**Background**

A consumer brand sells building blocks to schools. It needs a walking robot kit for coding lessons, made under contract: an eight-legged spider built from the brand's blocks, with a voice-and-vision head and a rechargeable battery box. Pupils build it, program it, take it apart and reuse the blocks.

**Goals**

- It walks forward and back and turns both ways on a desk, at 15 mm/s or more.
- It runs for 3 hours on a charge at an average of 5 W, and charges through USB-C.
- It sees, hears and speaks, and has a touch screen.
- Pupils join the blocks by hand, without tools or glue.
- Factory cost is at most 75 dollars without the controller.

**Constraints**

- Volume: 10,000 a year.
- Storage space: 170 mm wide, 180 mm long and 150 mm high, with the legs stopped anywhere.
- Mass: at most 450 g.
- Block system: 8 mm grid; layers 7.8 mm thick; pin holes 4.9 mm with counterbores 6.2 x 0.8 mm; cross axles 4.75 mm across with 1.88 mm arms.
- Controller: the schools' micro:bit V2, 52 x 43.2 x 1.6 mm, plugged in by its edge, with its keys and lights in view.
- Loads: a finger presses the controller's keys with 10 N and the screen with 5 N.
- Use: dry classrooms, from 8 years up, under EN IEC 62115. The cells can't be reached without a tool, and no unfused contact is exposed.
- Maker: a contract moulder of plastic toys that also assembles electronics. Its mould slides move only square to the mould's opening and to each other. It has no staff for trimming or painting mouldings.

## Design

**What the brief asks of the legs**

I plan on 370 g, or 3.6 N. A robot this light needs little power to walk. The harder cases are a jammed leg and a pupil's finger on the box or head.

**1. Two motors for eight legs**

Two servos for each leg would make sixteen. At 13 g each they weigh 208 g in place of 26 g, and take the robot to about 550 g. They also cost eight times as much, which the cost aim can't carry. I use one endless servo a side and let linkages do the stepping. Running the sides at different speeds steers it.

Each crank works two Klann linkages, one forward and one backward. Each linkage has an inner and an outer leg. All leg pivots are plain pins in block holes.

**2. A crank throw off the grid**

Link, rocker and legs form a rhombus of 24 mm sides, three pitches. The rocker pivots lie 40 mm from the crank axle. A throw of one pitch, 8 mm, would drive the outer leg's rubber foot into the inner leg, as they share a layer. I take half the grid's diagonal, 8/√2 = 5.66 mm, and they pass by about 2 mm. The price is a shorter step and one crank that isn't a standard beam.

**3. Gears between servo and crank**

A crank straight on the servo would hang the links' loads on its plastic output. Instead the crank axle runs in two beams 16 mm apart, and a 16-tooth pinion drives a 20-tooth wheel.

- Torque: 0.088 x 20/16 = 0.11 N m at stall, and half that continuously.
- Need: the outer foot moves about 10 mm per radian in its quickest quarter turn. With the whole weight on one side, 3.6 N x 0.010 m = 0.036 N m, against 0.055.
- Speed: the servo's free 83 rpm gives 67 at the crank. With a path about 23 mm long, 67/60 x 23 = 26 mm/s without load.
- Teeth: 0.088 N m / 8 mm = 11 N. At a tooth's tip, 2.15 mm above a root 1.4 mm thick and over 2.9 mm of full-height contact, that is 11 x 2.15 / (2.9 x 1.4² / 6) = 25 MPa; acetal yields at about 65. The PA6 wheel's roots, 1.5 mm thick, see 22, against about 40 when moist.

Module 1 puts the shafts 18 mm apart. The servos lie flat, 12 mm above the crank axles, between two frames 24 mm apart.

**4. Blocks that pupils can pull apart**

Beams are ABS, 7.4 mm wide, cored 3 mm deep from both faces so that they don't sink. Pins are acetal, which springs and slides. Each pin half gives 0.3 mm as its 5.5 mm lips pass the 4.9 mm hole. I estimate 30 N to push one in or pull it out. Fixing pins have friction ribs; pivot pins are a smooth 4.75 mm. The outer legs have TPE feet for grip.

**5. The box goes on top, tilted**

Slung below, tub and controller are about 35 mm deep, but the frame stands only 29 mm off the floor. On top there is room, and a tilt of 22.5° turns the keys and lights to the pupil.

One 2400 mAh cell holds 3.7 x 2.4 = 8.9 Wh, under two hours at 5 W. Two in series hold 17.8 Wh, or 3.5 hours. They lie in a polycarbonate tub of 88 x 55.5 x 22.5 mm, under a board held by four screws. The battery's socket is surface-mounted under the board, beside a 2 A fuse, so nothing unfused shows.

Two acetal angle connectors carry the box. No slide can leave at 22.5°, so the mould's halves form the slanted socket through three windows that open to alternate sides.

A finger on the keys would bring the connectors' pins to the edge of yielding. So two acetal props stand behind them, snapped into the upper frame's rear corners, and end 0.1 mm under the tub. Their tips are cones with the box's slope: they bear it however they are turned, and the box still slides off.

**6. A neck that takes a push**

The head has screen, camera, microphone and speaker, and hangs on a bent steel bracket. A push of 5 N acts 40.6 mm above the frame: 203 N mm. Each of two cross blocks has a heel reaching 11.6 mm behind its pin, so each pin is pulled with 203 / 11.6 / 2 = 9 N, well under 30. In an upper corner of the display, 58.7 mm up, the nearer pin could take 1.31 of the push: 5 x 58.7 x 1.31 / 11.6 = 33 N, too much unless the bracket shares it.

**Making it**

- Steel moulds suit 10,000 kits, since most blocks repeat within each one.
- For the cost aim, one mould makes rockers and the frames' tie beams, one makes orange and white spacers, and one makes tan and black pivot pins.
- Beams, gears and axles need no slides. Pins and props lie in theirs, with core slides for their bores.
- Colour is in the resin. Gears are gated on their hubs, props on their sides and pins on a sunk flat, where a vestige touches nothing.
- The bracket is stamped from 1.2 mm steel in a progressive die, then painted.
- Bought: servos, battery pack, controller, screen, camera, speaker, antenna, switches, lamps, connectors and screws.

**Assembly and service**

1. The factory closes the box and the head with screws. The controller slides into the box's edge socket.
2. Pupils pin the servos between the frames and add the tie beams.
3. Inner beams, rails and feelers go on, then pinions, spacers, crank axles with their wheels, outer beams and cranks.
4. Legs go on layer by layer outward, with the feet already fitted.
5. Neck, head and chest follow, then the angle connectors, the props and the box.
6. Three leads plug in: two servos and the head. None crosses a moving joint.

Blocks pull off by hand, the outer ones first. The battery is held by pull-out tape and can be changed once the board is unscrewed.

**Check against the brief**

- Width: met, 152 of 170 mm.
- Length: met, about 165 of 180 mm with the legs at full reach (92 ahead of the crank axles, 73 behind).
- Height: met, 134 of 150 mm; pitching as it walks adds a few millimetres.
- Mass: met by estimate, 370 of 450 g.
- Walking and turning at 15 mm/s: to be tested. The inner feet step about half as far as the outer ones, so some scrub. The body pitches about 3° each way. Without encoders the two sides drift out of step. Under 0.036 of 0.11 N m the 26 mm/s falls to 17, before scrub; below 15 it needs quicker servos.
- 3 hours at 5 W: met by reckoning, 3.5 hours of 5 W at the battery. Counted behind the converters, these may waste 15% at most, which must be worked out.
- USB-C charging: met, with a nuisance. The socket faces the back of the head, so a straight plug goes in only with the box pulled off its pins. Before release the kit needs a lead with an angled plug.
- Seeing, hearing, speaking and touch: met by the head's equipment.
- Building without tools or glue: to be tested with pupils' hands. Only the factory's units have screws and tape, but the outer beam goes onto five pins of about 30 N each. If that is too hard, the pins need lower lips.
- Block system: met; the joining holes (4.9, 6.2 x 0.8 mm) and axles (4.75, 1.88 mm) keep its sizes.
- Controller: met; it plugs in by its edge, face up, in view from above. The head hides it from straight in front.
- 10 N on a key: met by reckoning, thanks to the props. The load acts 34 mm behind the connectors' feet and outside the nearer one, which alone would take 1.13 of it: 384 N mm. On the axle pin's cross section (7.7 mm³) that is 50 MPa, against about 65 for acetal at yield. The pin's slit half is weaker still: at about 6 mm³ it would see 64 MPa, and the cells' weight would use up the rest. But connector and pin would have to bend through about 0.045 rad for that, and let the tub down by 0.045 x 30 = 1.35 mm where the props bear it. I estimate that it sinks only 0.6 mm there: 0.1 of play, 0.4 in the tub's floor and 0.1 in the prop. So the slit half sees 0.6 / 1.35 x 64 = 28 MPa, and a few more from the cells. The nearer prop bears at most 11.3 x 34 / 30 = 12.8 N. The slope pushes it backward with 12.8 x tan 22.5° = 5.3 N, 20 mm above the frame: 106 N mm, or 18 MPa on its own slit half.
- 5 N on the screen: missed on a free-standing robot. In the worst pose its weight lies only about 25 mm inside the rear feet, so it starts to tip at 3.6 N x 25 / 102 = 0.9 N, and the pupil must steady it. To bear 5 N alone it would need feet 5 x 102 / 3.6 = 142 mm behind its weight, too long to store, so before release the buyer must answer: is a steadying hand enough, or should the kit gain a stand that clamps to the desk? The model below has no stand. The neck's upright pins hold at the screen's middle; for its corners the bracket's share has to be reckoned.
- Cells behind a tool, no unfused contact exposed: met by the four screws and the fuse under the board.
- EN IEC 62115: to be tested.
- Mould slides, no painting of mouldings: met.
- No trimming of mouldings: to be tested on the marks of the edge gates. Any that needs cutting must become a tunnel gate.
- 75 dollars: not costed; parts, mouldings and assembly must be priced before release. Two motors and the shared moulds serve it.

One more open point: if a front leg jams at stall, 0.11 N m / 5.66 mm = 19 N acts on the crank pin, 24 mm outside the middle of the outer beam. That bends the crank axle to about 60 MPa, and to more where crank and link stand nearly in line. There it passes acetal's 65, so this stays open: the axle must become steel, and the crank pin be checked for the same force, before release.

design.py (build123d, millimetres) builds the pieces and their assembly, and ends with product, the parts list, where each made piece names the folder of its shop programs. Its other words: bodies: what moves as one, the first standing still; joins: how the copies of a body hold; joints: a tree, each at 0 in the pose drawn; holds_by: the pair that keeps a setting, or hand, or load; stops: copies that meet at the end of a range; loops: pins that close a linkage; couples: gears, screws, belts and cables; followers: pushed along until they touch; cables: drawn only; order: each copy with the way it comes from, and how far; show: about six seconds of the product at work; yearly: how many are made in a year; spec: the ratings, loads, sizes and flows of such a product; drives: what moves each axis; balances: it walks, flies, swims or balances. Part 1 of 3:

FILE: design.py
"""Eight-legged walking robot of pin-and-beam blocks, with a voice-and-vision head and a battery box."""
import math
from collections import defaultdict
from functools import cache

from build123d import *


# ---- The block system: these are the faces that mate with every other block of the kit, and are moulded to 0.02
PITCH = 8
BEAM_T, BEAM_W = 7.8, 7.4
HOLE_D, SEAT_D, SEAT_H, HOLE_LEAD = 4.9, 6.2, 0.8, (0.02, 0.2)  # pin hole, its counterbores and its lead-in
RING_D, POCKET_W, POCKET_H = 7.3, 5.1, 3.0  # coring between the holes
CROSS_D, CROSS_ARM, CROSS_SLIT, CROSS_LAND, CROSS_GRIP = 4.67, 1.8, 1.1, 3.1, 2.8
AXLE_D, AXLE_ARM, AXLE_LEAD = 4.75, 1.88, 0.4  # 0.08 tight in a beam's cross hole, which is slit and springs
HUB_D, HUB_ARM, HUB_GRIP, HUB_LAND = 4.8, 1.9, 4.71, 2  # a closed hub grips only the ends of its axle's arms, on a short land, with about 30 N
SOCKET_D, SOCKET_ARM, SOCKET_WINDOW, SOCKET_BAY = 4.73, 1.86, (5.4, 1.5), PITCH / 3  # a connector's socket is 0.02 tight, and springs at its windows
FREE_D, SNUG_D, PIN_BORE = 4.75, 4.85, 3.0  # shanks of pivot pins and of fixing pins
RIB_W, RIB_LAND, RIB_ROOT_D, RIB_WINDOW_D, RIB_TIP_D = 0.5, 2.2, 4.92, 4.96, 5.0  # a fixing pin measures so much over its friction ribs: most where it springs most
COLLAR_D, COLLAR_H = 5.9, 1.6
GATE_SINK = 0.5  # a flat on the collar keeps the gate's vestige off the counterbores
LIP_D, LIP_LEAD, LIP_LAND, LIP_IN, LIP_OUT = 5.5, 0.43, 0.05, 39, 45  # each half gives 0.3; a pin goes in and comes out with about 30 N
SLIT_W, SLIT_L, LONG_SLIT_L, BRIDGE_L = 1.3, 6.4, 6, 0.9
BEAD_D, BEAD_L = 5.05, 1.4  # a long pin's middle gives only a little at its window, so it has a low bead in place of a lip
LIP_HOLE = (LIP_D + 0.05, HOLE_D + 0.05)
END_GAP = (PITCH - BEAM_T) / 2
DRAFT, SEAT_DRAFT, SHUT_OFF = 0.6, 4, 3  # the last where a mould's halves shut on each other
SLOPE = math.tan(math.radians(DRAFT))

# ---- Layers, from the middle outward
FRAME_X, INNER_X, GEAR_X, OUTER_X, CRANK_X = (PITCH * k for k in range(2, 7))

# ---- Chassis; y runs back from the crank axles, heights count from them
FRAME_L, FRAME_W, FRAME_RIB = 6 * PITCH, 4 * PITCH, 1.2
UPPER_Z = 3 * PITCH
FRAME_PIN_Y = 2 * PITCH
SPACER_Y = 3 * PITCH
FEELER_Y, FEELER_DROP = -3 * PITCH, 2 * PITCH
FOOT_D, FOOT_WAIST, FOOT_GRIP = 7.8, 6.5, 0.3  # the rubber stands proud of the leg's tip, and is stretched over its axle

# ---- Klann linkage
THROW = PITCH / math.sqrt(2)  # the grid's half diagonal: the foot passes the inner leg by 2, and would strike it with a whole pitch
PIVOT_Y = 5 * PITCH
ARM = 3 * PITCH  # side of the rhombus of link, rocker and the two legs
THIGH = 5 * PITCH
KNEE = math.degrees(math.atan2(4, 3))  # the bend of the kit's beams
CRANK_EYE = 45  # the crank's pin hole lies between two arms of its cross

# ---- Gears
MODULE, PRESSURE_ANGLE, ADDENDUM, DEDENDUM, BACKLASH = 1, 20, 0.9, 1.25, 0.3  # the teeth stay free when the weight rolls a side on its pins
PINION_Z, PINION_W, PINION_RIM_D, PINION_WEB = 16, 3.8, 11.2, 2.0
PINION_HUB_D, PINION_HUB_ARM, PINION_EYE_D, PINION_EYE_RING, PINION_EYE_R = 6.8, 3.9, 2.7, 4.4, 4.2
WHEEL_Z, WHEEL_W, WHEEL_LAND, WHEEL_RIM_D, WHEEL_HUB_D, WHEEL_WEB, WHEEL_SPOKE = 20, 7.6, 4.0, 14.0, 7.0, 2.4, 1.2
PINION_X = 33  # its teeth clear the outer beam by 0.6 with all beams pressed home

# ---- Block servo
SERVO_L, SERVO_W, SERVO_BACK, SERVO_FRONT, SERVO_EARS = 24, 15.8, 12, 11, 4 * PITCH
SERVO_Y, SERVO_Z = -PITCH, UPPER_Z / 2
SHAFT_Y = -math.sqrt((MODULE * (PINION_Z + WHEEL_Z) / 2) ** 2 - SERVO_Z**2)
BOSS_D, BOSS_H, LOBE_D, SHAFT_L, JOURNAL_D, JOURNAL_L = 12, 2, 6.4, 8, 5.6, 5
STUD_D, STUD_BORE, STUD_H, EAR_GROOVE = 4.8, 3.2, 1.7, 0.7
SERVO_STALL, SERVO_SPEED = 0.088, 500  # N m at stall, degrees a second without load

# ---- Neck and chest
NECK_Y, NECK_Z, SOLE = -3 * PITCH, UPPER_Z + PITCH, PITCH - BEAM_T / 2
PLATE_Y, PLATE_T, PLATE_CORE_D, REBATE_H, REBATE_DROP = NECK_Y - PITCH, BEAM_T / 2, 2.2, 1.15, 2.7  # the rebate is shallower than the bracket is thick
HEEL_L, HEEL_T, HEEL_RIB = 11.6, 2, (1.5, 5)  # a cross block stands on the frame, and its heel takes a push on the screen
CHEST_Y = PLATE_Y - PITCH
CHEST_WALL, CHEST_TOP, CHEST_DECK, CHEST_SCOOP_D = 1.4, 11.9, 7.0, 8.0
CHEST_CROWN = (17, -9.9)  # middle of the curved face, from the chest's row of holes
CHEST_HEM = [(4.1, -24), (8, -26.7), (21.3, -17.8), (23.6, -14), (23.6, -6), (26.3, -4.1), (30, -2)]  # (x, height from the neck pins)
STRIP_Y = CHEST_Y - PITCH
STRIP_PINS = (-PITCH, -2 * PITCH)  # heights from the neck pins

# ---- Battery box; its own x is the robot's, y runs up the slope from its middle, z up from its bottom
TILT = 22.5
STRUT_Y, STRUT_ARM, STRUT_D, STRUT_SLEEVE = -PITCH, 1.5 * PITCH, 7.3, 6
STRUT_Z = UPPER_Z + PITCH / 2 + STRUT_ARM
TUB_L, TUB_W, TUB_H, TUB_R, TUB_WALL, TUB_EDGE = 88, 55.5, 22.5, 4, 1.4, 0.5
TUB_FLOOR_R, TUB_CORNER_R, TUB_ROOT_R = TUB_WALL / 2, 1, 0.4  # inside: round the floor, beside the posts, and at the roots of ribs and sleeves
TUB_HOLES, TUB_HOLE_PITCH, TUB_HOLE_Z = 5, 2 * PITCH, 4
PROP_Y, PROP_D, PROP_BORE = 3 * PITCH, STRUT_D, 4.5  # props under the tub, near the controller's keys
PROP_H = STRUT_ARM + (PROP_Y - STRUT_Y) * math.tan(math.radians(TILT)) - TUB_HOLE_Z / math.cos(math.radians(TILT)) - END_GAP  # from the collar's middle to the point of the tip's cone
POST_X, POST_Y, POST_D, POST_PILOT_D, POST_CORE_D, POST_CORE_H = 40, 24, 4.8, 1.85, 3.2, 10.5  # pilot for ST2.2 in polycarbonate, and coring
SCREW_D, SCREW_HEAD_D, SCREW_HEAD_H, PILOT_D, CLEAR_D = 2.2, 4.2, 1.8, 1.8, 2.5  # ST2.2 screws, also in the board's corner holes
BOARD_T, BOARD_GAP = 1.6, 0.2
CELL_D, PACK_L, PACK_Y, PACK_PLAY = 18.6, 68, 1, 0.3  # two 18650 cells in their sleeve
CRADLE_H, CRADLE_SIDE, CRADLE_END = 9, 9, 13  # ribs round them
PORT_X, PORT_PITCH, PORT_SIZE, PORT_MOUTH = 39.5, 13.2, (5.9, 12.6, 4.9), (4.6, 10.6, 3.3)
PORT_PIN_PITCH, PORT_LEG, PORT_PLUG_PROUD = 2.5, 0.8, 2.5  # 5264 plug
USB_SIZE, USB_MOUTH, USB_TONGUE = (8.94, 3.2, 7.35), (8.34, 2.56, 6.2), (6.7, 0.7)  # USB Type-C receptacle
CHARGE_AT, USB_PLAY = (-32, -TUB_W / 2 - 0.3), 0.2
PH_PITCH, PH_END, PH_DEEP, PH_H, PH_WALL, PH_PIN = 2.0, 3.9, 4.5, 6.0, 0.6, 0.5  # JST PH
CONTACT_GRIP = 0.04  # of the spring contacts in plugs and edge socket
MOTOR_X, MOTOR_Y = 20, -22.2
BATTERY_AT, PH_SMD_BASE, PH_SMD_LIFT = (14, 23), (9.95, 5, 2.1), 0.6  # JST B3B-PH-SM4-TB, under the board
HEADER_PITCH, HEADER_BASE, HEADER_PIN, HEADER_PIN_H, SERVO_PLUG_H = 2.54, 2.5, 0.64, 6, 14  # 0.1 inch servo header
HEADER_X, HEADER_Y = 12.7, -24.4
SWITCH_Y, SWITCH_SIZE, KNOB_W, KNOB_TOP, SWITCH_TRAVEL = -22.6, (12.8, 6.6, 7), 3.6, 13, 2.2
SWITCH_LEG_PITCH, SWITCH_LEG_HOLE = 4.7, 1.6  # SS-12D10
LAMP_X, LAMP_Y, LAMP_SIZE = 30, 20.8, (5, 5, 1.6)
EDGE_Y, EDGE_SIZE, EDGE_SLOT, EDGE_PINS, EDGE_PITCH = -9.9, (56.6, 10.5, 9.2), 8, 40, 1.27  # micro:bit edge connector
EDGE_NOTCH, EDGE_NOTCH_PITCH, EDGE_NOTCHES = (1.4, 1, 0.8), 7.7, 7
CARD_L, CARD_W, CARD_T, CARD_R, CARD_Z = 52, 43.2, 1.6, 3.5, 5.8  # BBC micro:bit
CARD_SOCKET, CARD_HOLE_D, CARD_HOLES = (7.9, 6, 5.5), 0.6, ((3.1, 20), (24.3, 0))  # its JST S2B-PH-SM4-TB hangs 0.3 over the tub's rim
MATRIX_Y, MATRIX_PITCH, KEY_X, KEY_Y, KEY_W, KEY_H, KEY_D = -0.8, (4, 4.25), 20.3, 0, 6, 3.2, 3.4
KEY_LEG, KEY_LEG_PITCH, LAMP_LEG, LAMP_LEG_PITCH = (0.7, 1.6, 0.7), 4.5, (0.9, 0.8, 0.5), 3.2

# ---- Head; its own x is the robot's, y is up from its middle, z is forward from the seam
HEAD_Y, HEAD_Z = -33.5, 68.5
HEAD_W, HEAD_H, HEAD_R, HEAD_FRONT, HEAD_REAR = 59, 43.5, 3.3, 13.3, 8.3
HEAD_WALL, HEAD_FLOOR, HEAD_EDGE, TONGUE_W, TONGUE_H = 1.9, 1.6, 1.0, 0.9, 0.8
HEAD_FLOOR_R = HEAD_FLOOR / 2  # inside, between the front shell's floor and its walls
HUMP_W, HUMP_H, HUMP_R, HUMP_FOOT_R, HUMP_FRONT, HUMP_BLEND, HUMP_BEVEL, RIM_R = 20.8, 10, 3.3, 4.5, 10, 1.2, 0.8, 0.3
LENS_Y, LENS_D, LENS_RING_D, LENS_RING_H, CAMERA_SIZE = 26.2, 5.2, 6.4, 0.5, (6.8, 6.8, 4)
GLASS_RIM, GLASS_T, LCD_SIZE, FIT = 0.8, 0.7, (51.8, 36.2, 2.4), 0.1
FLEX_X, FLEX_SLOT = 23.5, (2, 14)
USB_MOUTH_X, USB_Y = FIT - HEAD_W / 2, 9.4
CAMERA_SOCKET_Y, DISPLAY_SOCKET_X, SPEAKER_SOCKET_X = 13, 15.6, -22
BUTTON_X, BUTTON_D, BUTTON_PROUD, BUTTON_FLANGE, TACT_SIZE = 19.4, 4.2, 0.7, (6, 1.1, 2.4), (3.5, 2.9, 1.35)
BUTTON_FIT, BUTTON_TRAVEL, BUTTON_PLAY = 0.15, 0.3, 0.2  # the play keeps the wall from holding the switch pressed
BUTTON_RIB_T, BUTTON_RIB_H, BUTTON_RIB_PITCH = 0.9, 1, 4.5
PLUNGER, PLUNGER_OUT = (1.7, 1.55, 1), 0.65  # EVQP7A
HEAD_SCREW_X, HEAD_SCREW_Y, HEAD_BOSS_D, HEAD_SEAT_Z = 24, 16.2, 4.4, -4.3
HEAD_BOARD_T = 1.2
SPEAKER_AT, SPEAKER_SIZE, GRILLE = (-6, 3), (15, 11, 3), (1.2, 7, 2.6, 5)  # slot width, length, pitch and count
LINK_AT, MIC_AT, MIC_D = (16, 9.5), (-13, 14), 1.3
ANTENNA_Y, ANTENNA_SIZE, COAX_AT = 25.5, (15, 6, 0.2), (-6, -10.3)  # in the hump, far from the steel bracket
BRACKET_T, BRACKET_R, BRACKET_W, BRACKET_CORNER = 1.2, 1.2, 55.2, 1.5
TAB_W, TAB_DROP, TAB_ROOT_R = 9, 11.6, 0.6  # the bracket's tabs reach down between the lower pins of the neck
BRACKET_SCREW_X, BRACKET_SCREW_Y, BRACKET_EDGE, BRACKET_PAD = 14, -15.5, 4.4, (38, 8, 0.6)  # the pad keeps the screws' tips off the board

# ---- Cables
RIBBON, RIBBON_R, WIRE_D, WIRE_R, FLEX_T, FLEX_R, FLEX_MOUTH = 1.2, 4.5, 0.6, 2, 0.2, 1.2, 4.4
COAX_D, COAX_R = 0.8, 3

BOTTOM = (Align.CENTER, Align.CENTER, Align.MIN)
TOP = (Align.CENTER, Align.CENTER, Align.MAX)
SIDES = (-1, 1)


# ---------------------------------------------------------------- plane geometry
def step(point, angle, length):
    return point[0] + length * math.cos(math.radians(angle)), point[1] + length * math.sin(math.radians(angle))


def heading(a, b):
    return math.degrees(math.atan2(b[1] - a[1], b[0] - a[0]))


def between(a, b):
    return Location(((a[0] + b[0]) / 2, (a[1] + b[1]) / 2), heading(a, b))


def holes_along(*runs):
    """Hole centres of a beam; each run is (direction, number of further holes)."""
    centres = [(0, 0)]
    for angle, count in runs:
        centres += [step(centres[-1], angle, PITCH * k) for k in range(1, count + 1)]
    return centres


# The front linkage with the crank hanging straight down, as (y, height); the rear one is its mirror image.
CRANK_PIN, PIVOT = (0, -THROW), (-PIVOT_Y, 0)
SPAN, ROCKER_R = math.dist(CRANK_PIN, PIVOT), math.hypot(ARM, PITCH)
LINK_ANGLE = heading(CRANK_PIN, PIVOT) - math.degrees(math.acos((SPAN**2 + ARM**2 - ROCKER_R**2) / (2 * SPAN * ARM)))
ROCKER_PIN, HIP = step(CRANK_PIN, LINK_ANGLE, ARM), step(CRANK_PIN, LINK_ANGLE, 2 * ARM)
ROCKER_ANGLE = heading(ROCKER_PIN, PIVOT) + math.degrees(math.atan2(PITCH, ARM))
KNEE_PIN, TIE_PIN = step(ROCKER_PIN, ROCKER_ANGLE, ARM), step(HIP, ROCKER_ANGLE, ARM)
INNER_TIP = step(KNEE_PIN, LINK_ANGLE + 180 - KNEE, ARM)
OUTER_TIP = step(step(HIP, ROCKER_ANGLE, THIGH), ROCKER_ANGLE + KNEE, ARM)
DECK = BEAM_W / 2 - INNER_TIP[1]  # height of the crank axles over the floor


# ---------------------------------------------------------------- features that the blocks share
def cross(d=CROSS_D, arm=CROSS_ARM):
    with BuildSketch() as section:
        Rectangle(d, arm)
        Rectangle(arm, d)
        Circle(d / 2, mode=Mode.INTERSECT)
    return section.sketch


def mouth(depth, beyond=1):
    """A pin hole from a face at z = 0 down to depth, with its counterbore; it runs on above the face. It grips, so it has no draft."""
    with BuildPart() as hole:
        with BuildSketch(Plane.XZ):
            Polygon((0, -depth), (HOLE_D / 2, -depth), (HOLE_D / 2, -SEAT_H - HOLE_LEAD[1]), (HOLE_D / 2 + HOLE_LEAD[0], -SEAT_H), (SEAT_D / 2, -SEAT_H),
                    (SEAT_D / 2 + (SEAT_H + beyond) * math.tan(math.radians(SEAT_DRAFT)), beyond), (0, beyond), align=None)
        revolve(axis=Axis.Z)
    return hole.part


@cache
def pin_hole(length=BEAM_T):
    """A pin hole along z, counterbored at both ends."""
    with BuildPart() as hole:
        with Locations((0, 0, length / 2)):
            add(mouth(length / 2))
        mirror(about=Plane.XY)
    return hole.part


@cache
def cross_hole():
    """The upper half of a beam's cross hole with its slit along +x: straight where it grips, drafted toward the mouth."""
    with BuildSketch() as section:
        add(cross())
        Rectangle(PITCH / 2 + 0.1, CROSS_SLIT, align=(Align.MIN, Align.CENTER))
    with BuildPart() as hole:
        extrude(Pos(0, 0, CROSS_GRIP / 2) * section.sketch, amount=BEAM_T / 2)
        draft(hole.faces().filter_by(Plane.XY, reverse=True), Plane.XY.offset(CROSS_GRIP / 2), -DRAFT)
        extrude(section.sketch, amount=CROSS_GRIP / 2)
    return hole.part


@cache
def hub_hole():
    """The cross hole of a closed hub, along z; its arms narrow to a land in the middle."""
    with BuildPart() as hole:
        with BuildSketch(Plane.XZ):
            Polygon((0, 0), (HUB_GRIP / 2, 0), (HUB_GRIP / 2, HUB_LAND / 2), (HUB_D / 2, HUB_LAND), (HUB_D / 2 + 2 * PITCH * SLOPE, PITCH), (0, PITCH), align=None)
        revolve(axis=Axis.Z)
        with BuildSketch():
            with GridLocations(HUB_ARM + HUB_D, HUB_ARM + HUB_D, 2, 2):
                Rectangle(HUB_D, HUB_D)
        extrude(amount=PITCH, taper=DRAFT, mode=Mode.SUBTRACT)
        mirror(about=Plane.XY)
    return hole.part


def beam(centres, crosses=(), oblong=None):
    """A beam through the hole centres. crosses: the ends (0, -1) that take an axle; oblong: two centres that make one long hole."""
    pairs = list(zip(centres, centres[1:]))
    ends = [Location(centres[k], heading(centres[k], centres[1 if k == 0 else -2])) for k in crosses]
    rounds = [c for c in centres if c not in [centres[k] for k in crosses] and c not in (oblong or ())]
    corners = [centres[0], *(b for a, b, c in zip(centres, centres[1:], centres[2:]) if abs(heading(a, b) - heading(b, c)) > 1), centres[-1]]
    face = Plane.XY.offset(BEAM_T / 2)
    with BuildPart() as part:
        with BuildSketch():
            for a, b in zip(corners, corners[1:]):
                with Locations(between(a, b)):
                    SlotCenterToCenter(math.dist(a, b), BEAM_W)
        extrude(amount=BEAM_T / 2, taper=DRAFT)
        with BuildSketch(face):  # coring pockets
            for a, b in pairs:
                with Locations(between(a, b)):
                    Rectangle(math.dist(a, b), POCKET_W)
            with Locations(rounds):
                Circle(RING_D / 2, mode=Mode.SUBTRACT)
            for end in ends:
                with Locations(end):
                    Rectangle(2 * CROSS_LAND, BEAM_W, mode=Mode.SUBTRACT)
            if oblong:
                with Locations(between(*oblong)):
                    SlotCenterToCenter(math.dist(*oblong), RING_D, mode=Mode.SUBTRACT)
        extrude(amount=-POCKET_H, taper=DRAFT, mode=Mode.SUBTRACT)
        if oblong:
            for width, depth in ((SEAT_D, SEAT_H), (HOLE_D + BEAM_T * SLOPE, BEAM_T / 2)):
                with BuildSketch(face):
                    with Locations(between(*oblong)):
                        SlotCenterToCenter(math.dist(*oblong), width)
                extrude(amount=-depth, taper=DRAFT, mode=Mode.SUBTRACT)
        for end in ends:  # cross hole, slit into the next pocket so that it springs
            with Locations(end):
                add(cross_hole(), mode=Mode.SUBTRACT)
        mirror(about=Plane.XY)
        with Locations(rounds):
            add(pin_hole(), mode=Mode.SUBTRACT)
    return part.part


def pin_bore(layers, beyond=0):
    """The core of one end of a pin, from the collar along z."""
    tip = layers * PITCH - END_GAP
    with BuildPart() as bore:
        Cone(PIN_BORE / 2 - tip * SLOPE, PIN_BORE / 2 + beyond * SLOPE, tip + beyond, align=BOTTOM)
    return bore.part


def pin_lip(d, tip):
    """The shank's own circle between a ramp and a lead-in: set off toward one half, it is no wider than the shank once that half has given way."""
    peak, sunk = tip - LIP_LEAD, (LIP_D - d) / 2 + FIT
    with BuildPart() as lip:
        with BuildSketch(Plane.XZ):
            low = peak - LIP_LAND - sunk / math.tan(math.radians(LIP_OUT))
            Polygon((0, low), (d / 2 - sunk, low), (d / 2, peak - LIP_LAND), (d / 2, peak), (d / 2 - LIP_LEAD * math.tan(math.radians(LIP_IN)), tip), (0, tip), align=None)
        revolve(axis=Axis.Z)
    return lip.part


def pin_bead(d):
    """A low swell about z = 0; like a lip it is the shank's circle, set off toward one half."""
    with BuildPart() as bead:
        with BuildSketch(Plane.XZ):
            foot = d - BEAD_D / 2 - FIT / 4
            Polygon((0, -BEAD_L / 2), (foot, -BEAD_L / 2), (d / 2, 0), (foot, BEAD_L / 2), (0, BEAD_L / 2), align=None)
        revolve(axis=Axis.Z)
    return bead.part


def pin_ribs(layers):
    """Four narrow friction ribs between the slits and the lips; they sink into the shank where two layers meet."""
    root, tip = COLLAR_H / 2, layers * PITCH - END_GAP
    rows = [(RIB_ROOT_D, root), (RIB_ROOT_D, root + RIB_LAND)]
    if layers > 1:
        rows += [(RIB_WINDOW_D, tip - LONG_SLIT_L - BRIDGE_L - SLIT_L / 2), (SNUG_D - FIT, PITCH), (RIB_ROOT_D, tip - LONG_SLIT_L)]
    rows += [(RIB_TIP_D, tip - SEAT_H - HOLE_LEAD[1] - END_GAP), (SNUG_D - FIT, tip - LIP_LEAD - LIP_LAND - FIT)]
    with BuildPart() as ribs:
        with BuildSketch(Plane.XZ):
            Polygon((0, root), *((d / 2, z) for d, z in rows), (0, rows[-1][1]), align=None)
        revolve(axis=Axis.Z)
        extrude(Rot(0, 0, 45) * cross(PITCH, RIB_W), amount=tip, mode=Mode.INTERSECT)
    return ribs.part


@cache
def pin_end(d, layers):
    """One end of a snap pin, from the middle of its collar along z, with a lip on each half; the slits run through along y. A fixing pin has four friction ribs."""
    tip, slit = layers * PITCH - END_GAP, SLIT_L if layers == 1 else LONG_SLIT_L
    with BuildPart() as end:
        with BuildSketch(Plane.XZ):
            Polygon((0, 0), (COLLAR_D / 2, 0), (COLLAR_D / 2, COLLAR_H / 2), (d / 2, COLLAR_H / 2), (d / 2, tip - LIP_LEAD / 2), (d / 2 - LIP_LEAD / 2, tip), (0, tip), align=None)
        revolve(axis=Axis.Z)
        with Locations((COLLAR_D / 2, 0)):
            Box(2 * GATE_SINK, COLLAR_D, COLLAR_H, mode=Mode.SUBTRACT)
        if d == SNUG_D:
            add(pin_ribs(layers))
        with PolarLocations((LIP_D - d) / 2, 2, 180):
            add(pin_lip(d, tip))
        if layers > 1:
            with Locations((0, 0, PITCH - END_GAP - SEAT_H / 2)):
                with PolarLocations((BEAD_D - d) / 2, 2, 180):
                    add(pin_bead(d))
        add(pin_bore(layers, 1), mode=Mode.SUBTRACT)
        with BuildSketch(Plane.XZ):
            with Locations((0, tip)):
                SlotOverall(2 * slit, SLIT_W, rotation=90)
            if layers > 1:
                with Locations((0, tip - slit - BRIDGE_L - SLIT_L / 2)):  # window
                    SlotOverall(SLIT_L, SLIT_W, rotation=90)
        extrude(amount=LIP_D, both=True, mode=Mode.SUBTRACT)
    return end.part


def pin(d, layers):
    """A snap pin for one layer below its collar and so many above."""
    with BuildPart() as part:
        add(pin_end(d, layers))
        add(pin_end(d, 1), rotation=(180, 0, 0))
    return part.part


def axle_end(length):
    """A cross axle from z = 0 up, with a lead-in at its tip."""
    with BuildPart() as end:
        with BuildSketch(Plane.XZ):
            Polygon((0, 0), (AXLE_D / 2, 0), (AXLE_D / 2, length - AXLE_LEAD), (AXLE_D / 2 - AXLE_LEAD, length), (0, length), align=None)
        revolve(axis=Axis.Z)
        with GridLocations(AXLE_ARM + AXLE_D, AXLE_ARM + AXLE_D, 2, 2):
            Box(AXLE_D, AXLE_D, length, align=BOTTOM, mode=Mode.SUBTRACT)
    return end.part


def axle(layers):
    with BuildPart() as part:
        add(axle_end(layers * PITCH / 2 - END_GAP))
        mirror(about=Plane.XY)
    return part.part


def toothed(teeth):
    """Outline of an involute gear, with a tooth on +x."""
    pitch_r = MODULE * teeth / 2
    base_r, root_r, tip_r = pitch_r * math.cos(math.radians(PRESSURE_ANGLE)), pitch_r - DEDENDUM, pitch_r + ADDENDUM

    def half_angle(r):
        roll = [math.acos(base_r / v) for v in (pitch_r, max(r, base_r))]
        return math.degrees((math.pi * MODULE / 2 - BACKLASH / 2) / (2 * pitch_r) + (math.tan(roll[0]) - roll[0]) - (math.tan(roll[1]) - roll[1]))

    with BuildSketch() as outline:
        with BuildLine():
            for k in range(teeth):
                middle = 360 * k / teeth
                rise, fall = ([step((0, 0), middle + way * half_angle(r), r) for r in (root_r, base_r, pitch_r + ADDENDUM / 4, tip_r)] for way in SIDES)
                for flank in (rise, fall):
                    Line(flank[:2])
                    ThreePointArc(flank[1:])
                Line(rise[-1], fall[-1])
                Line(fall[0], step((0, 0), middle + 360 / teeth - half_angle(root_r), root_r))
        make_face()
    return outline.sketch


# ---------------------------------------------------------------- beams and legs
def make_inner_beam():
    return beam(holes_along((0, 12)))


def make_outer_beam():
    return beam(holes_along((0, 10)))


def make_rail():
    return beam(holes_along((0, 8)))


def make_link():
    return beam(holes_along((0, 6)))


def make_chest_strip():
    return beam(holes_along((0, 4)))


def make_spacer():
    return beam(holes_along((0, 2)))


def make_crank():
    eye = step((0, 0), CRANK_EYE, THROW)
    with BuildPart() as crank:
        with BuildSketch():
            with Locations(between((0, 0), eye)):
                SlotCenterToCenter(THROW, BEAM_W)
        extrude(amount=BEAM_T / 2, taper=DRAFT)
        mirror(about=Plane.XY)
        add(hub_hole(), mode=Mode.SUBTRACT)
        with Locations(eye):
            add(pin_hole(), mode=Mode.SUBTRACT)
    return crank.part


def make_rocker():
    return beam(holes_along((0, 3), (90, 1)), crosses=(0,))


def make_inner_leg():
    return beam(holes_along((0, 3), (KNEE, 3)), crosses=(0, -1))


def make_outer_leg():
    return beam(holes_along((0, 5), (KNEE, 3)), crosses=(0, -1))


def make_feeler():
    upper = holes_along((0, 6))
    corner = (upper[-1][0] + FEELER_DROP, FEELER_DROP)
    oblong = (step(upper[-1], 45, PITCH), step(corner, 45, -PITCH))
    return beam([*upper, *oblong, *(step(corner, 90, PITCH * k) for k in range(3))], crosses=(0, -1), oblong=oblong)


def make_foot():
    with BuildPart() as foot:
        with BuildSketch() as outline:
            with Locations((0, 0), (PITCH, 0)):
                Circle(FOOT_D / 2)
            Rectangle(PITCH, FOOT_WAIST, align=(Align.MIN, Align.CENTER))
            fillet(outline.vertices().filter_by(lambda v: abs(abs(v.Y) - FOOT_WAIST / 2) < 0.01), BEAM_W / 2)
        extrude(amount=BEAM_T / 2)
        draft(foot.faces().filter_by(Plane.XY, reverse=True), Plane.XY, DRAFT)
        mirror(about=Plane.XY)
        with BuildSketch():
            with Locations((0, 0), (PITCH, 0)):
                add(cross(AXLE_D - FOOT_GRIP, AXLE_ARM - FOOT_GRIP))
        extrude(amount=BEAM_T, both=True, mode=Mode.SUBTRACT)
    return foot.part


# ---------------------------------------------------------------- pins, axles and gears
def make_pin():
    return pin(SNUG_D, 1)


def make_long_pin():
    return pin(SNUG_D, 2)


def make_pivot_pin():
    return pin(FREE_D, 1)


def make_crank_pin():
    return pin(FREE_D, 2)


def axle_pin(d):
    with BuildPart() as part:
        add(pin_end(d, 1))
        add(axle_end(PITCH - END_GAP), rotation=(180, 0, 0))
    return part.part


def make_axle_pin():
    return axle_pin(SNUG_D)


def make_pivot_axle_pin():
    return axle_pin(FREE_D)


def make_foot_axle():
    return axle(2)


def make_crank_axle():
    return axle(4)


def make_pinion():
    eyes = PolarLocations(PINION_EYE_R, 4, 45).local_locations
    with BuildPart() as gear:
        extrude(toothed(PINION_Z), amount=PINION_W / 2)
        with BuildSketch(Plane.XY.offset(PINION_WEB / 2)):
            Circle(PINION_RIM_D / 2)
            with Locations(eyes):
                Circle(PINION_EYE_RING / 2, mode=Mode.SUBTRACT)
        extrude(amount=PINION_W, mode=Mode.SUBTRACT)
        extrude(cross(PINION_HUB_D, PINION_HUB_ARM), amount=BEAM_T / 2)
        with BuildSketch():
            with Locations(eyes):
                Circle(PINION_EYE_D / 2)
        extrude(amount=BEAM_T, mode=Mode.SUBTRACT)
        mirror(about=Plane.XY)
        add(hub_hole(), mode=Mode.SUBTRACT)
    return gear.part


def make_wheel():
    """It has a gap on +x."""
    tip_r, bevel = MODULE * WHEEL_Z / 2 + ADDENDUM, (WHEEL_W - WHEEL_LAND) / 2
    with BuildPart() as gear:
        extrude(Rot(0, 0, 180 / WHEEL_Z) * toothed(WHEEL_Z), amount=WHEEL_W / 2)
        with BuildSketch(Plane.XZ):  # the teeth are bevelled on both faces
            Polygon((tip_r + 1, WHEEL_LAND / 2 - 1), (tip_r + 1, WHEEL_W / 2 + 1), (tip_r - bevel - 1, WHEEL_W / 2 + 1), align=None)
        revolve(axis=Axis.Z, mode=Mode.SUBTRACT)
        with BuildSketch(Plane.XY.offset(WHEEL_W / 2)):
            Circle(WHEEL_RIM_D / 2)
            Circle(WHEEL_HUB_D / 2, mode=Mode.SUBTRACT)
            add(cross(2 * WHEEL_RIM_D, WHEEL_SPOKE), mode=Mode.SUBTRACT)
        extrude(amount=-(WHEEL_W - WHEEL_WEB) / 2, taper=DRAFT, mode=Mode.SUBTRACT)
        mirror(about=Plane.XY)
        add(hub_hole(), mode=Mode.SUBTRACT)
    return gear.part


# ---------------------------------------------------------------- frames and connectors
def frame_mouths():
    """The frame's side holes, by the side that they open to; each plane lies on the outer face and looks outward."""
    return {way: [Plane(Vector(*way) * (reach + BEAM_T) / 2 + Vector(way[1], way[0], 0) * pitch * k, z_dir=way) for k in (-1, 0, 1)]
            for way, reach, pitch in (((1, 0, 0), FRAME_L, PITCH), ((-1, 0, 0), FRAME_L, PITCH), ((0, 1, 0), FRAME_W, 2 * PITCH), ((0, -1, 0), FRAME_W, 2 * PITCH))}


def make_frame():
    wall = BEAM_T - SEAT_H  # a pin's lip opens in the window
    length, width = FRAME_L + BEAM_T, FRAME_W + BEAM_T
    uprights = GridLocations(2 * PITCH, FRAME_W, 4, 2).local_locations
    mouths = [plane for side in frame_mouths().values() for plane in side]
    with BuildPart() as pockets:
        with BuildSketch(Plane.XY.offset(BEAM_T / 2)):
            Rectangle(FRAME_L, width - 2 * FRAME_RIB)
            Rectangle(length, width - 2 * (wall - FRAME_RIB), mode=Mode.SUBTRACT)
            with Locations(uprights):
                Circle(BEAM_W / 2, mode=Mode.SUBTRACT)
        extrude(amount=-POCKET_H + 0.6, taper=DRAFT)
        with Locations(*mouths):
            Cylinder(RING_D / 2, BEAM_T, align=TOP, mode=Mode.SUBTRACT)
    with BuildPart() as frame:
        with BuildSketch():
            RectangleRounded(length, width, BEAM_T / 2)
        extrude(amount=BEAM_T / 2, taper=DRAFT)
        with BuildSketch(Plane.XY.offset(BEAM_T / 2)):
            Rectangle(length - 2 * wall + BEAM_T * SLOPE, width - 2 * wall + BEAM_T * SLOPE)
            with Locations(uprights):
                Circle(BEAM_T / 2, mode=Mode.SUBTRACT)
        extrude(amount=-BEAM_T / 2, taper=DRAFT, mode=Mode.SUBTRACT)
        add(pockets.part, mode=Mode.SUBTRACT)
        mirror(about=Plane.XY)
        with Locations(uprights):
            add(pin_hole(), mode=Mode.SUBTRACT)
        with Locations(*mouths):
            add(mouth(BEAM_T), mode=Mode.SUBTRACT)
    return frame.part


def make_cross_block():
    """Its y points down to the sole, and its z back along the heel."""
    with BuildPart() as block:
        with BuildSketch():
            SlotCenterToCenter(2 * PITCH, BEAM_W)
            with Locations((0, SOLE)):
                Rectangle(BEAM_T, 2 * HEEL_T)
        extrude(amount=BEAM_T / 2, taper=DRAFT)
        mirror(about=Plane.XY)
        with BuildSketch():
            with Locations((0, SOLE)):
                Rectangle(BEAM_T, 2 * HEEL_T)
        extrude(amount=HEEL_L, taper=DRAFT)
        for z, width, height in ((BEAM_T / 2, *HEEL_RIB), (HEEL_L - 1, HEEL_RIB[0] - 2 * FIT, FIT)):
            with BuildSketch(Plane.XY.offset(z)):
                with Locations((0, SOLE - HEEL_T / 2)):
                    Rectangle(width, HEEL_T / 2 + height, align=(Align.CENTER, Align.MAX))
        loft()
        split(bisect_by=Plane((0, SOLE, 0), z_dir=(0, -1, 0)))
        with GridLocations(2 * PITCH, 0, 2, 1):
            add(pin_hole(), mode=Mode.SUBTRACT)
        add(pin_hole(), rotation=(90, 0, 0), mode=Mode.SUBTRACT)
    return block.part


def strut_mouths():
    """The ends of the angle connector's arms: one stands on the frame, the other carries the box."""
    ways = [Vector(*step((0, 0), angle, 1)) for angle in (-90, TILT)]
    return [Plane(way * STRUT_ARM, x_dir=(0, 0, 1), z_dir=way) for way in ways]


def strut_bays():
    """The three bays of the slanted socket, from its mouth in: the plane of each one's outer end, and the side that it opens to."""
    return [(strut_mouths()[1].offset(-k * SOCKET_BAY), way) for k, way in enumerate((1, -1, 1))]


def make_angle_connector():
    foot = strut_mouths()[0]
    with BuildPart() as connector:
        with BuildSketch():
            Circle(BEAM_W / 2)
        extrude(amount=BEAM_T / 2, taper=DRAFT)
        mirror(about=Plane.XY)
        for end in strut_mouths():
            with Locations(end):
                Cylinder(STRUT_D / 2, STRUT_SLEEVE, align=TOP)
                Cylinder(STRUT_D / 2 - 0.4, STRUT_ARM - 1, align=TOP)
        for end in strut_mouths():
            with BuildSketch(end):
                add(cross(SOCKET_D, SOCKET_ARM))
            extrude(amount=-PITCH, mode=Mode.SUBTRACT)
        for way in SIDES:  # a window in each side of the foot
            with BuildSketch(Plane.XY.offset(way * BEAM_T / 2)):
                with Locations(foot.offset(SOCKET_WINDOW[0] / 2 + 0.5 - PITCH).origin):
                    SlotOverall(*SOCKET_WINDOW, rotation=90)
            extrude(amount=-way * BEAM_T / 2, taper=DRAFT, mode=Mode.SUBTRACT)
        for end, way in strut_bays():  # no slide leaves at this slant, so the mould's halves form this socket through wide windows in turn
            for height in (0, BEAM_T / 2):  # their ends lean, as the halves shut on each other there
                with BuildSketch(Plane.XY.offset(way * height)):
                    with Locations(end.offset(-SOCKET_BAY / 2).origin):
                        Rectangle(SOCKET_BAY + 2 * height * math.tan(math.radians(SHUT_OFF)), SOCKET_D + 2 * height * SLOPE, rotation=TILT)
            loft(ruled=True, mode=Mode.SUBTRACT)
        add(pin_hole(), mode=Mode.SUBTRACT)
    return connector.part


def make_prop():
    """It stands on the frame; its hollow tip is a cone with the box's slope, so that it bears the tub however it is turned."""
    outer, inner, fall = PROP_D / 2, PROP_BORE / 2, math.tan(math.radians(TILT))
    with BuildPart() as prop:
        add(pin_end(SNUG_D, 1), rotation=(180, 0, 0))
        with BuildSketch(Plane.XZ):
            Polygon((0, -END_GAP), (outer, -END_GAP), (outer, PROP_H - outer * fall), (inner, PROP_H - inner * fall),
                    (inner - PROP_H * SLOPE, TUB_WALL), (0, TUB_WALL), align=None)
        revolve(axis=Axis.Z)
    return prop.part


def lip_hole():
    """An oblong that lets a pin's lips through along x, and fits its shank across."""
    with BuildSketch() as hole:
        Circle(LIP_HOLE[0] / 2)
        Rectangle(PITCH, LIP_HOLE[1], mode=Mode.INTERSECT)
    return hole.sketch


def neck_outline():
    """A thin plate of 3 x 2 holes, from the middle of its upper row; only the outer end shows."""
    with BuildSketch() as outline:
        with Locations((0, -PITCH / 2)):
            RectangleRounded(2 * PITCH + BEAM_W, PITCH + BEAM_W, BEAM_W / 2)
            with GridLocations(PITCH, 0, 2, 1):
                Circle(PLATE_CORE_D / 2, mode=Mode.SUBTRACT)
    return outline.sketch


def make_neck_plate():
    with BuildPart() as plate:
        extrude(neck_outline(), amount=PLATE_T)
        with Locations((0, -PITCH / 2, PLATE_T)):
            with GridLocations(PITCH, PITCH, 3, 2):
                CounterBoreHole(HOLE_D / 2, SEAT_D / 2, SEAT_H)
    return plate.part


def make_neck_clamp():
    with BuildPart() as plate:
        extrude(neck_outline(), amount=PLATE_T)
        with Locations((0, -PITCH / 2, PLATE_T)):
            with GridLocations(PITCH, PITCH, 3, 2):
                CounterBoreHole(HOLE_D / 2, SEAT_D / 2, SEAT_H)
        with BuildSketch() as rebate:  # for the head's bracket and its tab
            with Locations((0, -REBATE_DROP)):
                Rectangle(4 * PITCH, PITCH, align=(Align.CENTER, Align.MIN))
            Rectangle(TAB_W + 2 * FIT, 4 * PITCH)
            fillet(rebate.vertices().filter_by(lambda v: abs(v.Y + REBATE_DROP) < 0.01 and abs(v.X) < PITCH), TAB_ROOT_R)
        extrude(amount=REBATE_H, mode=Mode.SUBTRACT)
    return plate.part


# ---------------------------------------------------------------- chest; the origin lies on the middle plane, level with the neck pins, under the row of top holes
CHEST_INNER, CHEST_OUTER, CHEST_R = PITCH - BEAM_T / 2, 3 * PITCH, BEAM_T / 2
CHEST_SOCKETS = [(PITCH, -PITCH), (PITCH, 0), (2 * PITCH, 0), (CHEST_OUTER, 0)]


def chest_section(inset=0.0, square=False):
    """The panel seen from above, inset from its curved face; square: the lower part, which runs flat up to the strip."""
    r = CHEST_R - inset
    nose, flank = (PITCH, -PITCH - r), step((CHEST_OUTER, 0), -45, r)
    back = CHEST_R + 4 * inset
    with BuildSketch() as section:
        with BuildLine():
            ThreePointArc(nose, step(CHEST_CROWN, 112, inset), flank)
            if inset:
                Polyline(flank, (CHEST_OUTER + r, 0), (CHEST_OUTER + r, back), (PITCH - r - 0.2, back), (PITCH - r, -PITCH))
            else:
                ThreePointArc(flank, (CHEST_OUTER + r, 0), (CHEST_OUTER, back))
                Line((CHEST_OUTER, back), (PITCH, back))
                RadiusArc((PITCH, back), (PITCH - r, 0), -r)
                Line((PITCH - r, 0), (PITCH - r, -PITCH))
            if square:
                Polyline((PITCH - r, -PITCH), (PITCH - r, nose[1]), nose)
            else:
                RadiusArc((PITCH - r, -PITCH), nose, -r)
        make_face()
    return section.sketch


def chest_top_cores():
    """What the top slide of the chest's mould forms: four pin holes and the pocket behind the curved face."""
    with BuildPart() as cores:
        with BuildSketch(Plane.XY.offset(CHEST_TOP)):
            add(chest_section(FRAME_RIB))
            with Locations((2 * PITCH, -BEAM_W / 2)):
                Rectangle(4 * PITCH, 2 * PITCH, align=(Align.CENTER, Align.MIN), mode=Mode.SUBTRACT)
            Rectangle(2 * PITCH, 4 * PITCH, mode=Mode.SUBTRACT)
            with Locations(CHEST_SOCKETS[0]):
                SlotCenterToCenter(0.1, BEAM_W, mode=Mode.SUBTRACT)
            with Locations((PITCH, -PITCH / 2)):
                Rectangle(BEAM_W, 3 * PITCH, mode=Mode.SUBTRACT)
            with Locations((CHEST_OUTER + 2, -PITCH)):
                Rectangle(PITCH, 2 * PITCH, mode=Mode.SUBTRACT)
        extrude(amount=CHEST_WALL - CHEST_DECK + 1, taper=DRAFT)
        with Locations([(*at, CHEST_TOP) for at in CHEST_SOCKETS]):
            add(mouth(CHEST_DECK + 0.3))
    return cores.part


def chest_side_mouths():
    return [Plane((CHEST_INNER, -PITCH, z), z_dir=(-1, 0, 0)) for z in STRIP_PINS]


def make_chest_left():
    hem, deck, grip = min(z for _, z in CHEST_HEM), CHEST_TOP - CHEST_DECK, BEAM_T - SEAT_H
    with BuildPart() as skin:
        for square, low, high in ((True, hem, -PITCH), (False, -PITCH, CHEST_TOP)):
            with BuildSketch(Plane.XY.offset(low)):
                add(chest_section(square=square))
            extrude(amount=high - low)
    with BuildPart() as hollow:
        with BuildSketch(Plane.XY.offset(hem - 1)):
            add(chest_section(CHEST_WALL))
            with Locations((0, -PITCH)):
                Rectangle(2 * PITCH, 3 * PITCH, align=(Align.CENTER, Align.MIN))
            Rectangle(8 * PITCH, 2 * PITCH, align=(Align.CENTER, Align.MIN))
        extrude(amount=CHEST_TOP - hem)
        with BuildSketch(Plane.YZ):  # underside of the top block, with its draft
            Polygon((-2 * PITCH, deck - 0.2), (2 * PITCH, deck + 0.2), (2 * PITCH, 2 * PITCH), (-2 * PITCH, 2 * PITCH), align=None)
        extrude(amount=5 * PITCH, both=True, mode=Mode.SUBTRACT)
        with BuildSketch(Plane.XY):  # column between the top block and the neck pin's eye
            with Locations((CHEST_OUTER, 0)):
                Circle(CHEST_R + 1e-3)
            Polygon((CHEST_OUTER - CHEST_R + 0.1, 0), (CHEST_OUTER - CHEST_R - 0.6, -2 * PITCH), (4 * PITCH, -2 * PITCH), (4 * PITCH, 0), align=None)
        extrude(amount=CHEST_TOP, mode=Mode.SUBTRACT)
        with BuildSketch(Plane.XZ.offset(2 * PITCH)):  # wall round the scoop
            with Locations((CHEST_OUTER, 0)):
                Circle(CHEST_SCOOP_D / 2 + CHEST_WALL)
        extrude(amount=CHEST_R - 2 * PITCH - 1.1, taper=DRAFT, mode=Mode.SUBTRACT)
        with BuildSketch(Plane.YZ):  # block round the strip's pins
            high, low = STRIP_PINS
            with Locations([(-PITCH, z) for z in STRIP_PINS]):
                Circle(BEAM_W / 2)
            Polygon((-PITCH, low - BEAM_W / 2), (-PITCH + CHEST_WALL, low), (-PITCH + CHEST_WALL, high), (-PITCH, high + BEAM_W / 2),
                    (-2 * PITCH, high + CHEST_R), (-2 * PITCH, low - CHEST_R), align=None)
        extrude(amount=CHEST_INNER + grip, mode=Mode.SUBTRACT)
    with BuildPart() as panel:
        add(skin.part)
        add(hollow.part, mode=Mode.SUBTRACT)
        with BuildSketch(Plane.XZ):
            Polygon((0, CHEST_TOP + 1), (0, CHEST_HEM[0][1] + 2.8), *CHEST_HEM[1:], (CHEST_HEM[-1][0], CHEST_TOP + 1), align=None)
        extrude(amount=2 * PITCH, both=True, mode=Mode.INTERSECT)
        with BuildSketch(chest_side_mouths()[0]):
            Circle(CHEST_R - 0.05)
        extrude(amount=-CHEST_R)
        with BuildSketch(Plane.XZ):  # eye for the neck pin
            with Locations((CHEST_OUTER, 0)):
                Circle(BEAM_W / 2 + 0.1)
        extrude(amount=CHEST_R, both=True, taper=DRAFT)
        with Locations(Plane((CHEST_OUTER, -CHEST_R, 0), z_dir=(0, -1, 0))):
            Cone(CHEST_SCOOP_D / 2, CHEST_SCOOP_D / 2 + 2 * PITCH * SLOPE, PITCH, align=BOTTOM, mode=Mode.SUBTRACT)
        with Locations(Plane((CHEST_OUTER, 0, 0), z_dir=(0, 1, 0))):
            add(pin_hole(), mode=Mode.SUBTRACT)
        add(chest_top_cores(), mode=Mode.SUBTRACT)
        with Locations(*chest_side_mouths()):
            add(mouth(grip), mode=Mode.SUBTRACT)
        with BuildSketch(Plane.XZ.offset(PITCH + HOLE_D / 2 + 0.05)):  # room for the pins' lips, which also gives the block's end its draft
            with Locations((CHEST_INNER + grip, (high + low) / 2)):
                Rectangle(1, high - low + BEAM_W, align=(Align.MIN, Align.CENTER))
        extrude(amount=-BEAM_W, taper=-DRAFT, mode=Mode.SUBTRACT)
    return panel.part


def make_chest_right():
    with BuildPart() as panel:
        add(mirror(make_chest_left(), about=Plane.YZ, mode=Mode.PRIVATE))
    return panel.part


# ---------------------------------------------------------------- battery box
TUB_MOUTH_Y = -TUB_W / 2 + (TUB_H - TUB_HOLE_Z) * SLOPE
BOARD_L, BOARD_W, BOARD_R = TUB_L - 2 * (TUB_WALL + BOARD_GAP), TUB_W - 2 * (TUB_WALL + BOARD_GAP), TUB_R - TUB_WALL - BOARD_GAP
BOARD_SCREWS = [(a * POST_X, b * POST_Y) for a in SIDES for b in SIDES]
PORTS = [(side * PORT_X, k * PORT_PITCH) for side in SIDES for k in (1, 0, -1)]
HEADERS = [(side * HEADER_X, HEADER_Y + k * HEADER_PITCH) for k in range(3) for side in (1, -1)]


def tub_mouths():
    return [Plane(((k - TUB_HOLES // 2) * TUB_HOLE_PITCH, TUB_MOUTH_Y, TUB_HOLE_Z), z_dir=(0, -1, 0)) for k in range(TUB_HOLES)]


def usb_relief():
    """A shallow notch in the rim, so that the charging socket never bears on it"""
    with BuildPart() as notch:
        with Locations((*CHARGE_AT, TUB_H)):
            Box(USB_SIZE[0], 4 * TUB_WALL, 2 * USB_PLAY + FIT)
    return notch.part

def make_tub():
    rim, seat, grip = Plane.XY.offset(TUB_H), TUB_H - BOARD_T, BEAM_T - SEAT_H
    with BuildPart() as tub:
        with BuildSketch(rim):
            RectangleRounded(TUB_L, TUB_W, TUB_R)
        extrude(amount=-TUB_H, taper=DRAFT)
        fillet(tub.edges().group_by(Axis.Z)[0] + tub.edges().group_by(Axis.Z)[-1], TUB_EDGE)
        with BuildSketch(rim):
            RectangleRounded(TUB_L - 2 * TUB_WALL, TUB_W - 2 * TUB_WALL, TUB_R - TUB_WALL)
        extrude(amount=-BOARD_T, taper=DRAFT, mode=Mode.SUBTRACT)
        with BuildSketch(Plane.XY.offset(seat)) as room:  # the four corners stay, as posts for the board
            Rectangle(TUB_L - 2 * (TUB_WALL + BOARD_T * SLOPE), TUB_W - 2 * (TUB_WALL + BOARD_T * SLOPE))
            with GridLocations(2 * POST_X + POST_D, 2 * POST_Y + POST_D, 2, 2):
                RectangleRounded(2 * POST_D, 2 * POST_D, POST_D / 2, mode=Mode.SUBTRACT)
            fillet(room.vertices().filter_by(lambda v: abs(v.X) > POST_X + FIT or abs(v.Y) > POST_Y + FIT), TUB_CORNER_R)
        extrude(amount=TUB_WALL - seat, taper=DRAFT, mode=Mode.SUBTRACT)
        fillet(tub.edges().filter_by_position(Axis.Z, TUB_WALL - FIT, TUB_WALL + FIT), TUB_FLOOR_R)
        with Locations((0, 0, seat)):
            with GridLocations(2 * POST_X, 2 * POST_Y, 2, 2):
                depth = seat - POST_CORE_H - TUB_WALL
                Cone(POST_PILOT_D / 2 - depth * SLOPE, POST_PILOT_D / 2, depth, align=TOP, mode=Mode.SUBTRACT)
        with GridLocations(2 * POST_X, 2 * POST_Y, 2, 2):
            Cone(POST_CORE_D / 2, POST_CORE_D / 2 - POST_CORE_H * SLOPE, POST_CORE_H, align=BOTTOM, mode=Mode.SUBTRACT)
        for end in tub_mouths():  # sleeves behind the pin holes
            with BuildSketch(Plane.XZ.offset(-TUB_MOUTH_Y - 1)):
                with Locations((end.origin.X, TUB_HOLE_Z)):
                    Circle(BEAM_W / 2)
                    Polygon((-BEAM_W / 2, 0), (-BEAM_W / 2 - 0.1, 1 - TUB_HOLE_Z), (BEAM_W / 2 + 0.1, 1 - TUB_HOLE_Z), (BEAM_W / 2, 0), align=None)
            extrude(amount=1 - grip)
            fillet(tub.edges(Select.NEW).filter_by(lambda e: e.center().Y < TUB_MOUTH_Y + grip - FIT), TUB_ROOT_R)
        with BuildSketch(Plane.YZ):  # draft on the sleeves' ends
            Polygon((TUB_MOUTH_Y + grip, TUB_WALL), (TUB_MOUTH_Y + grip + 0.1, TUB_WALL), (TUB_MOUTH_Y + grip + 0.1, PITCH), (TUB_MOUTH_Y + grip - PITCH * SLOPE, PITCH), align=None)
        extrude(amount=POST_X - POST_D / 2 - 1, both=True, mode=Mode.SUBTRACT)
        with Locations(*tub_mouths()):
            add(mouth(grip + 0.05), mode=Mode.SUBTRACT)
        with BuildSketch(Plane.XY.offset(TUB_WALL)):  # ribs that hold the cells in place
            with Locations((0, PACK_Y)):
                with GridLocations(PACK_L + 2 * PACK_PLAY + TUB_WALL, CELL_D, 2, 2):
                    Rectangle(TUB_WALL, CRADLE_END)
                with GridLocations(TUB_HOLE_PITCH, 2 * CELL_D + 2 * PACK_PLAY + TUB_WALL, TUB_HOLES - 1, 2):
                    Rectangle(CRADLE_SIDE, TUB_WALL)
                with Locations((0, -CELL_D - PACK_PLAY - TUB_WALL / 2)):  # a wall behind the pin holes keeps all that goes into them off the cells
                    Rectangle((TUB_HOLES - 1) * TUB_HOLE_PITCH + BEAM_W, TUB_WALL)
        extrude(amount=CRADLE_H, taper=DRAFT)
        fillet(tub.edges(Select.LAST).group_by(Axis.Z)[0], TUB_ROOT_R)
        add(usb_relief(), mode=Mode.SUBTRACT)
    return tub.part


def make_expansion_board():
    with BuildPart() as board:
        with BuildSketch():
            RectangleRounded(BOARD_L, BOARD_W, BOARD_R)
            with Locations(BOARD_SCREWS):
                Circle(CLEAR_D / 2, mode=Mode.SUBTRACT)
            with Locations((0, SWITCH_Y)):
                with GridLocations(SWITCH_LEG_PITCH, 0, 3, 1):
                    Circle(SWITCH_LEG_HOLE / 2, mode=Mode.SUBTRACT)
        extrude(amount=BOARD_T)
    return board.part


def make_battery():
    with BuildPart() as pack:
        with BuildSketch(Plane.YZ):
            with Locations((0, CELL_D / 2)):
                SlotCenterToCenter(CELL_D, CELL_D)
        extrude(amount=PACK_L / 2, both=True)
        chamfer(pack.edges().filter_by(lambda e: abs(abs(e.center().X) - PACK_L / 2) < 0.01), 0.6)
    return pack.part


def screw(length):
    """Pan-head screw for plastics."""
    with BuildPart() as part:
        with BuildSketch(Plane.XZ):
            Polygon((0, -length), (0.2, -length), (SCREW_D / 2, 0.8 * SCREW_D - length), (SCREW_D / 2, 0), (SCREW_HEAD_D / 2, 0),
                    (SCREW_HEAD_D / 2, 1.05), (1.4, SCREW_HEAD_H), (0, SCREW_HEAD_H), align=None)
        revolve(axis=Axis.Z)
        with BuildSketch(Plane.XY.offset(SCREW_HEAD_H)):
            add(cross(2.2, 0.5))
        extrude(amount=-0.9, mode=Mode.SUBTRACT)
    return part.part


def make_short_screw():
    return screw(6.5)


def make_long_screw():
    return screw(9.5)


def make_sensor_socket():
    """Four-pin socket, 2.5 pitch, with its mouth toward +x."""
    deep, wide, high = PORT_SIZE
    with BuildPart() as socket:
        Box(*PORT_SIZE, align=BOTTOM)
        with Locations((deep / 2, 0, high / 2)):
            Box(*PORT_MOUTH, align=(Align.MAX, Align.CENTER, Align.CENTER), mode=Mode.SUBTRACT)
            with GridLocations(0, wide, 1, 2):  # guide grooves
                with Locations((0, 0, 0.9)):
                    Box(PORT_MOUTH[0], 0.8, 0.8, align=(Align.MAX, Align.CENTER, Align.CENTER), mode=Mode.SUBTRACT)
        with Locations((0, 0, high / 2)):
            with GridLocations(0, PORT_PIN_PITCH, 1, 4):
                with Locations((-0.9, 0, 0)):
                    Box(deep + 0.4, HEADER_PIN, HEADER_PIN)
                with Locations((-deep / 2 - PORT_LEG, 0, 0)):
                    Box(HEADER_PIN, HEADER_PIN, high / 2, align=TOP)
    return socket.part


def make_sensor_plug():
    with BuildPart() as plug:
        Box(PORT_MOUTH[0] + PORT_PLUG_PROUD, *PORT_MOUTH[1:], align=(Align.MIN, Align.CENTER, Align.CENTER))
        with GridLocations(0, PORT_PIN_PITCH, 1, 4):
            Box(PORT_MOUTH[0], HEADER_PIN - CONTACT_GRIP, HEADER_PIN, align=(Align.MIN, Align.CENTER, Align.CENTER), mode=Mode.SUBTRACT)
    return plug.part


def make_usb_socket():
    """Its mouth lies at y = 0 and looks toward -y."""
    with BuildPart() as socket:
        for size, mode in ((USB_SIZE, Mode.ADD), (USB_MOUTH, Mode.SUBTRACT)):
            with BuildSketch(Plane.XZ):
                with Locations((0, USB_SIZE[1] / 2)):
                    RectangleRounded(*size[:2], size[1] / 2 - 0.3)
            extrude(amount=-size[2], mode=mode)
        with Locations((0, 1.5, USB_SIZE[1] / 2)):
            Box(USB_TONGUE[0], USB_MOUTH[2] - 1, USB_TONGUE[1], align=(Align.CENTER, Align.MIN, Align.CENTER))
    return socket.part


def ph_room(pins):
    return (pins - 1) * PH_PITCH + PH_END - 2 * PH_WALL, PH_DEEP - 2 * PH_WALL


def ph_socket(pins):
    with BuildPart() as socket:
        Box((pins - 1) * PH_PITCH + PH_END, PH_DEEP, PH_H, align=BOTTOM)
        with Locations((0, 0, PH_H)):
            Box(*ph_room(pins), PH_H - 1.5, align=TOP, mode=Mode.SUBTRACT)
            with Locations((0, -PH_DEEP / 2)):  # keyway
                Box(1.1, 3 * PH_WALL, PH_H - 2, align=TOP, mode=Mode.SUBTRACT)
            Box(pins * PH_PITCH + PH_END, 1.1, PH_H / 2, align=TOP, mode=Mode.SUBTRACT)  # slots in the end walls
        with GridLocations(PH_PITCH, 0, pins, 1):
            Box(PH_PIN, PH_PIN, PH_H - 1, align=BOTTOM)
    return socket.part


def ph_plug(pins):
    """It stands as it sits in its socket."""
    with BuildPart() as plug:
        with Locations((0, 0, 1.5)):
            Box(*ph_room(pins), PH_H + 0.5, align=BOTTOM)
        with Locations((0, -PH_DEEP / 2 + PH_WALL, 2.2)):  # key
            Box(0.9, 2 * PH_WALL, PH_H - 0.2, align=BOTTOM)
        with GridLocations(PH_PITCH, 0, pins, 1):
            Box(PH_PIN - CONTACT_GRIP, PH_PIN, PH_H, align=BOTTOM, mode=Mode.SUBTRACT)
    return plug.part


def make_motor_socket():
    return ph_socket(2)


def make_battery_socket():
    """Surface-mounted, so that no pin of the unfused battery comes through the board."""
    with BuildPart() as socket:
        Box(*PH_SMD_BASE, align=BOTTOM)
        with Locations((0, 0, PH_SMD_LIFT)):
            add(ph_socket(3))
    return socket.part


def make_battery_plug():
    return ph_plug(3)


def make_head_socket():
    return ph_socket(4)


def make_head_plug():
    return ph_plug(4)


def make_servo_header():
    with BuildPart() as header:
        Box(3 * HEADER_PITCH, HEADER_PITCH - FIT, HEADER_BASE, align=BOTTOM)
        with GridLocations(HEADER_PITCH, 0, 3, 1):
            Box(HEADER_PIN, HEADER_PIN, HEADER_BASE + HEADER_PIN_H, align=BOTTOM)
    return header.part


def make_servo_plug():
    """Its signal contact is the one toward -x; plus lies in the middle, so that a plug put on the wrong way round does no harm."""
    with BuildPart() as plug:
        Box(3 * HEADER_PITCH, HEADER_PITCH - FIT, SERVO_PLUG_H, align=BOTTOM)
        chamfer(plug.edges().filter_by(Axis.Z).group_by(Axis.Y)[0], 0.6)
        with GridLocations(HEADER_PITCH, 0, 3, 1):
            Box(HEADER_PIN - CONTACT_GRIP, HEADER_PIN, HEADER_PIN_H + 0.5, align=BOTTOM, mode=Mode.SUBTRACT)
    return plug.part


def make_switch_case():
    with BuildPart() as case:
        Box(*SWITCH_SIZE, align=BOTTOM)
        fillet(case.edges().filter_by(Axis.X).group_by(Axis.Z)[-1], 0.5)
        with Locations((0, 0, SWITCH_SIZE[2])):
            Box(KNOB_W + SWITCH_TRAVEL, KNOB_W + 2 * FIT, 3, align=TOP, mode=Mode.SUBTRACT)
        with Locations([(way * 3.5, -SWITCH_SIZE[1] / 2, 2) for way in SIDES]):  # windows for the base's catches
            Box(2.8, 0.8, 1.4, mode=Mode.SUBTRACT)
        with BuildSketch(Plane.XZ.offset(SWITCH_SIZE[1] / 2)):  # notch between them
            SlotOverall(5, 1.8, rotation=90)
        extrude(amount=-0.4, mode=Mode.SUBTRACT)
    return case.part


def make_switch_knob():
    with BuildPart() as knob:
        with Locations((0, 0, SWITCH_SIZE[2] - 3)):
            Box(KNOB_W, KNOB_W, KNOB_TOP - SWITCH_SIZE[2] + 3, align=BOTTOM)
        chamfer(knob.edges().group_by(Axis.Z)[-1], 0.3)
    return knob.part


def make_lamp():
    with BuildPart() as lamp:
        Box(*LAMP_SIZE, align=BOTTOM)
        with Locations((0, 0, LAMP_SIZE[2])):
            Cone(1.7, 2, 0.3, align=TOP, mode=Mode.SUBTRACT)
        with GridLocations(LAMP_LEG_PITCH, LAMP_SIZE[1], 2, 2):
            Box(*LAMP_LEG, align=BOTTOM)
    return lamp.part
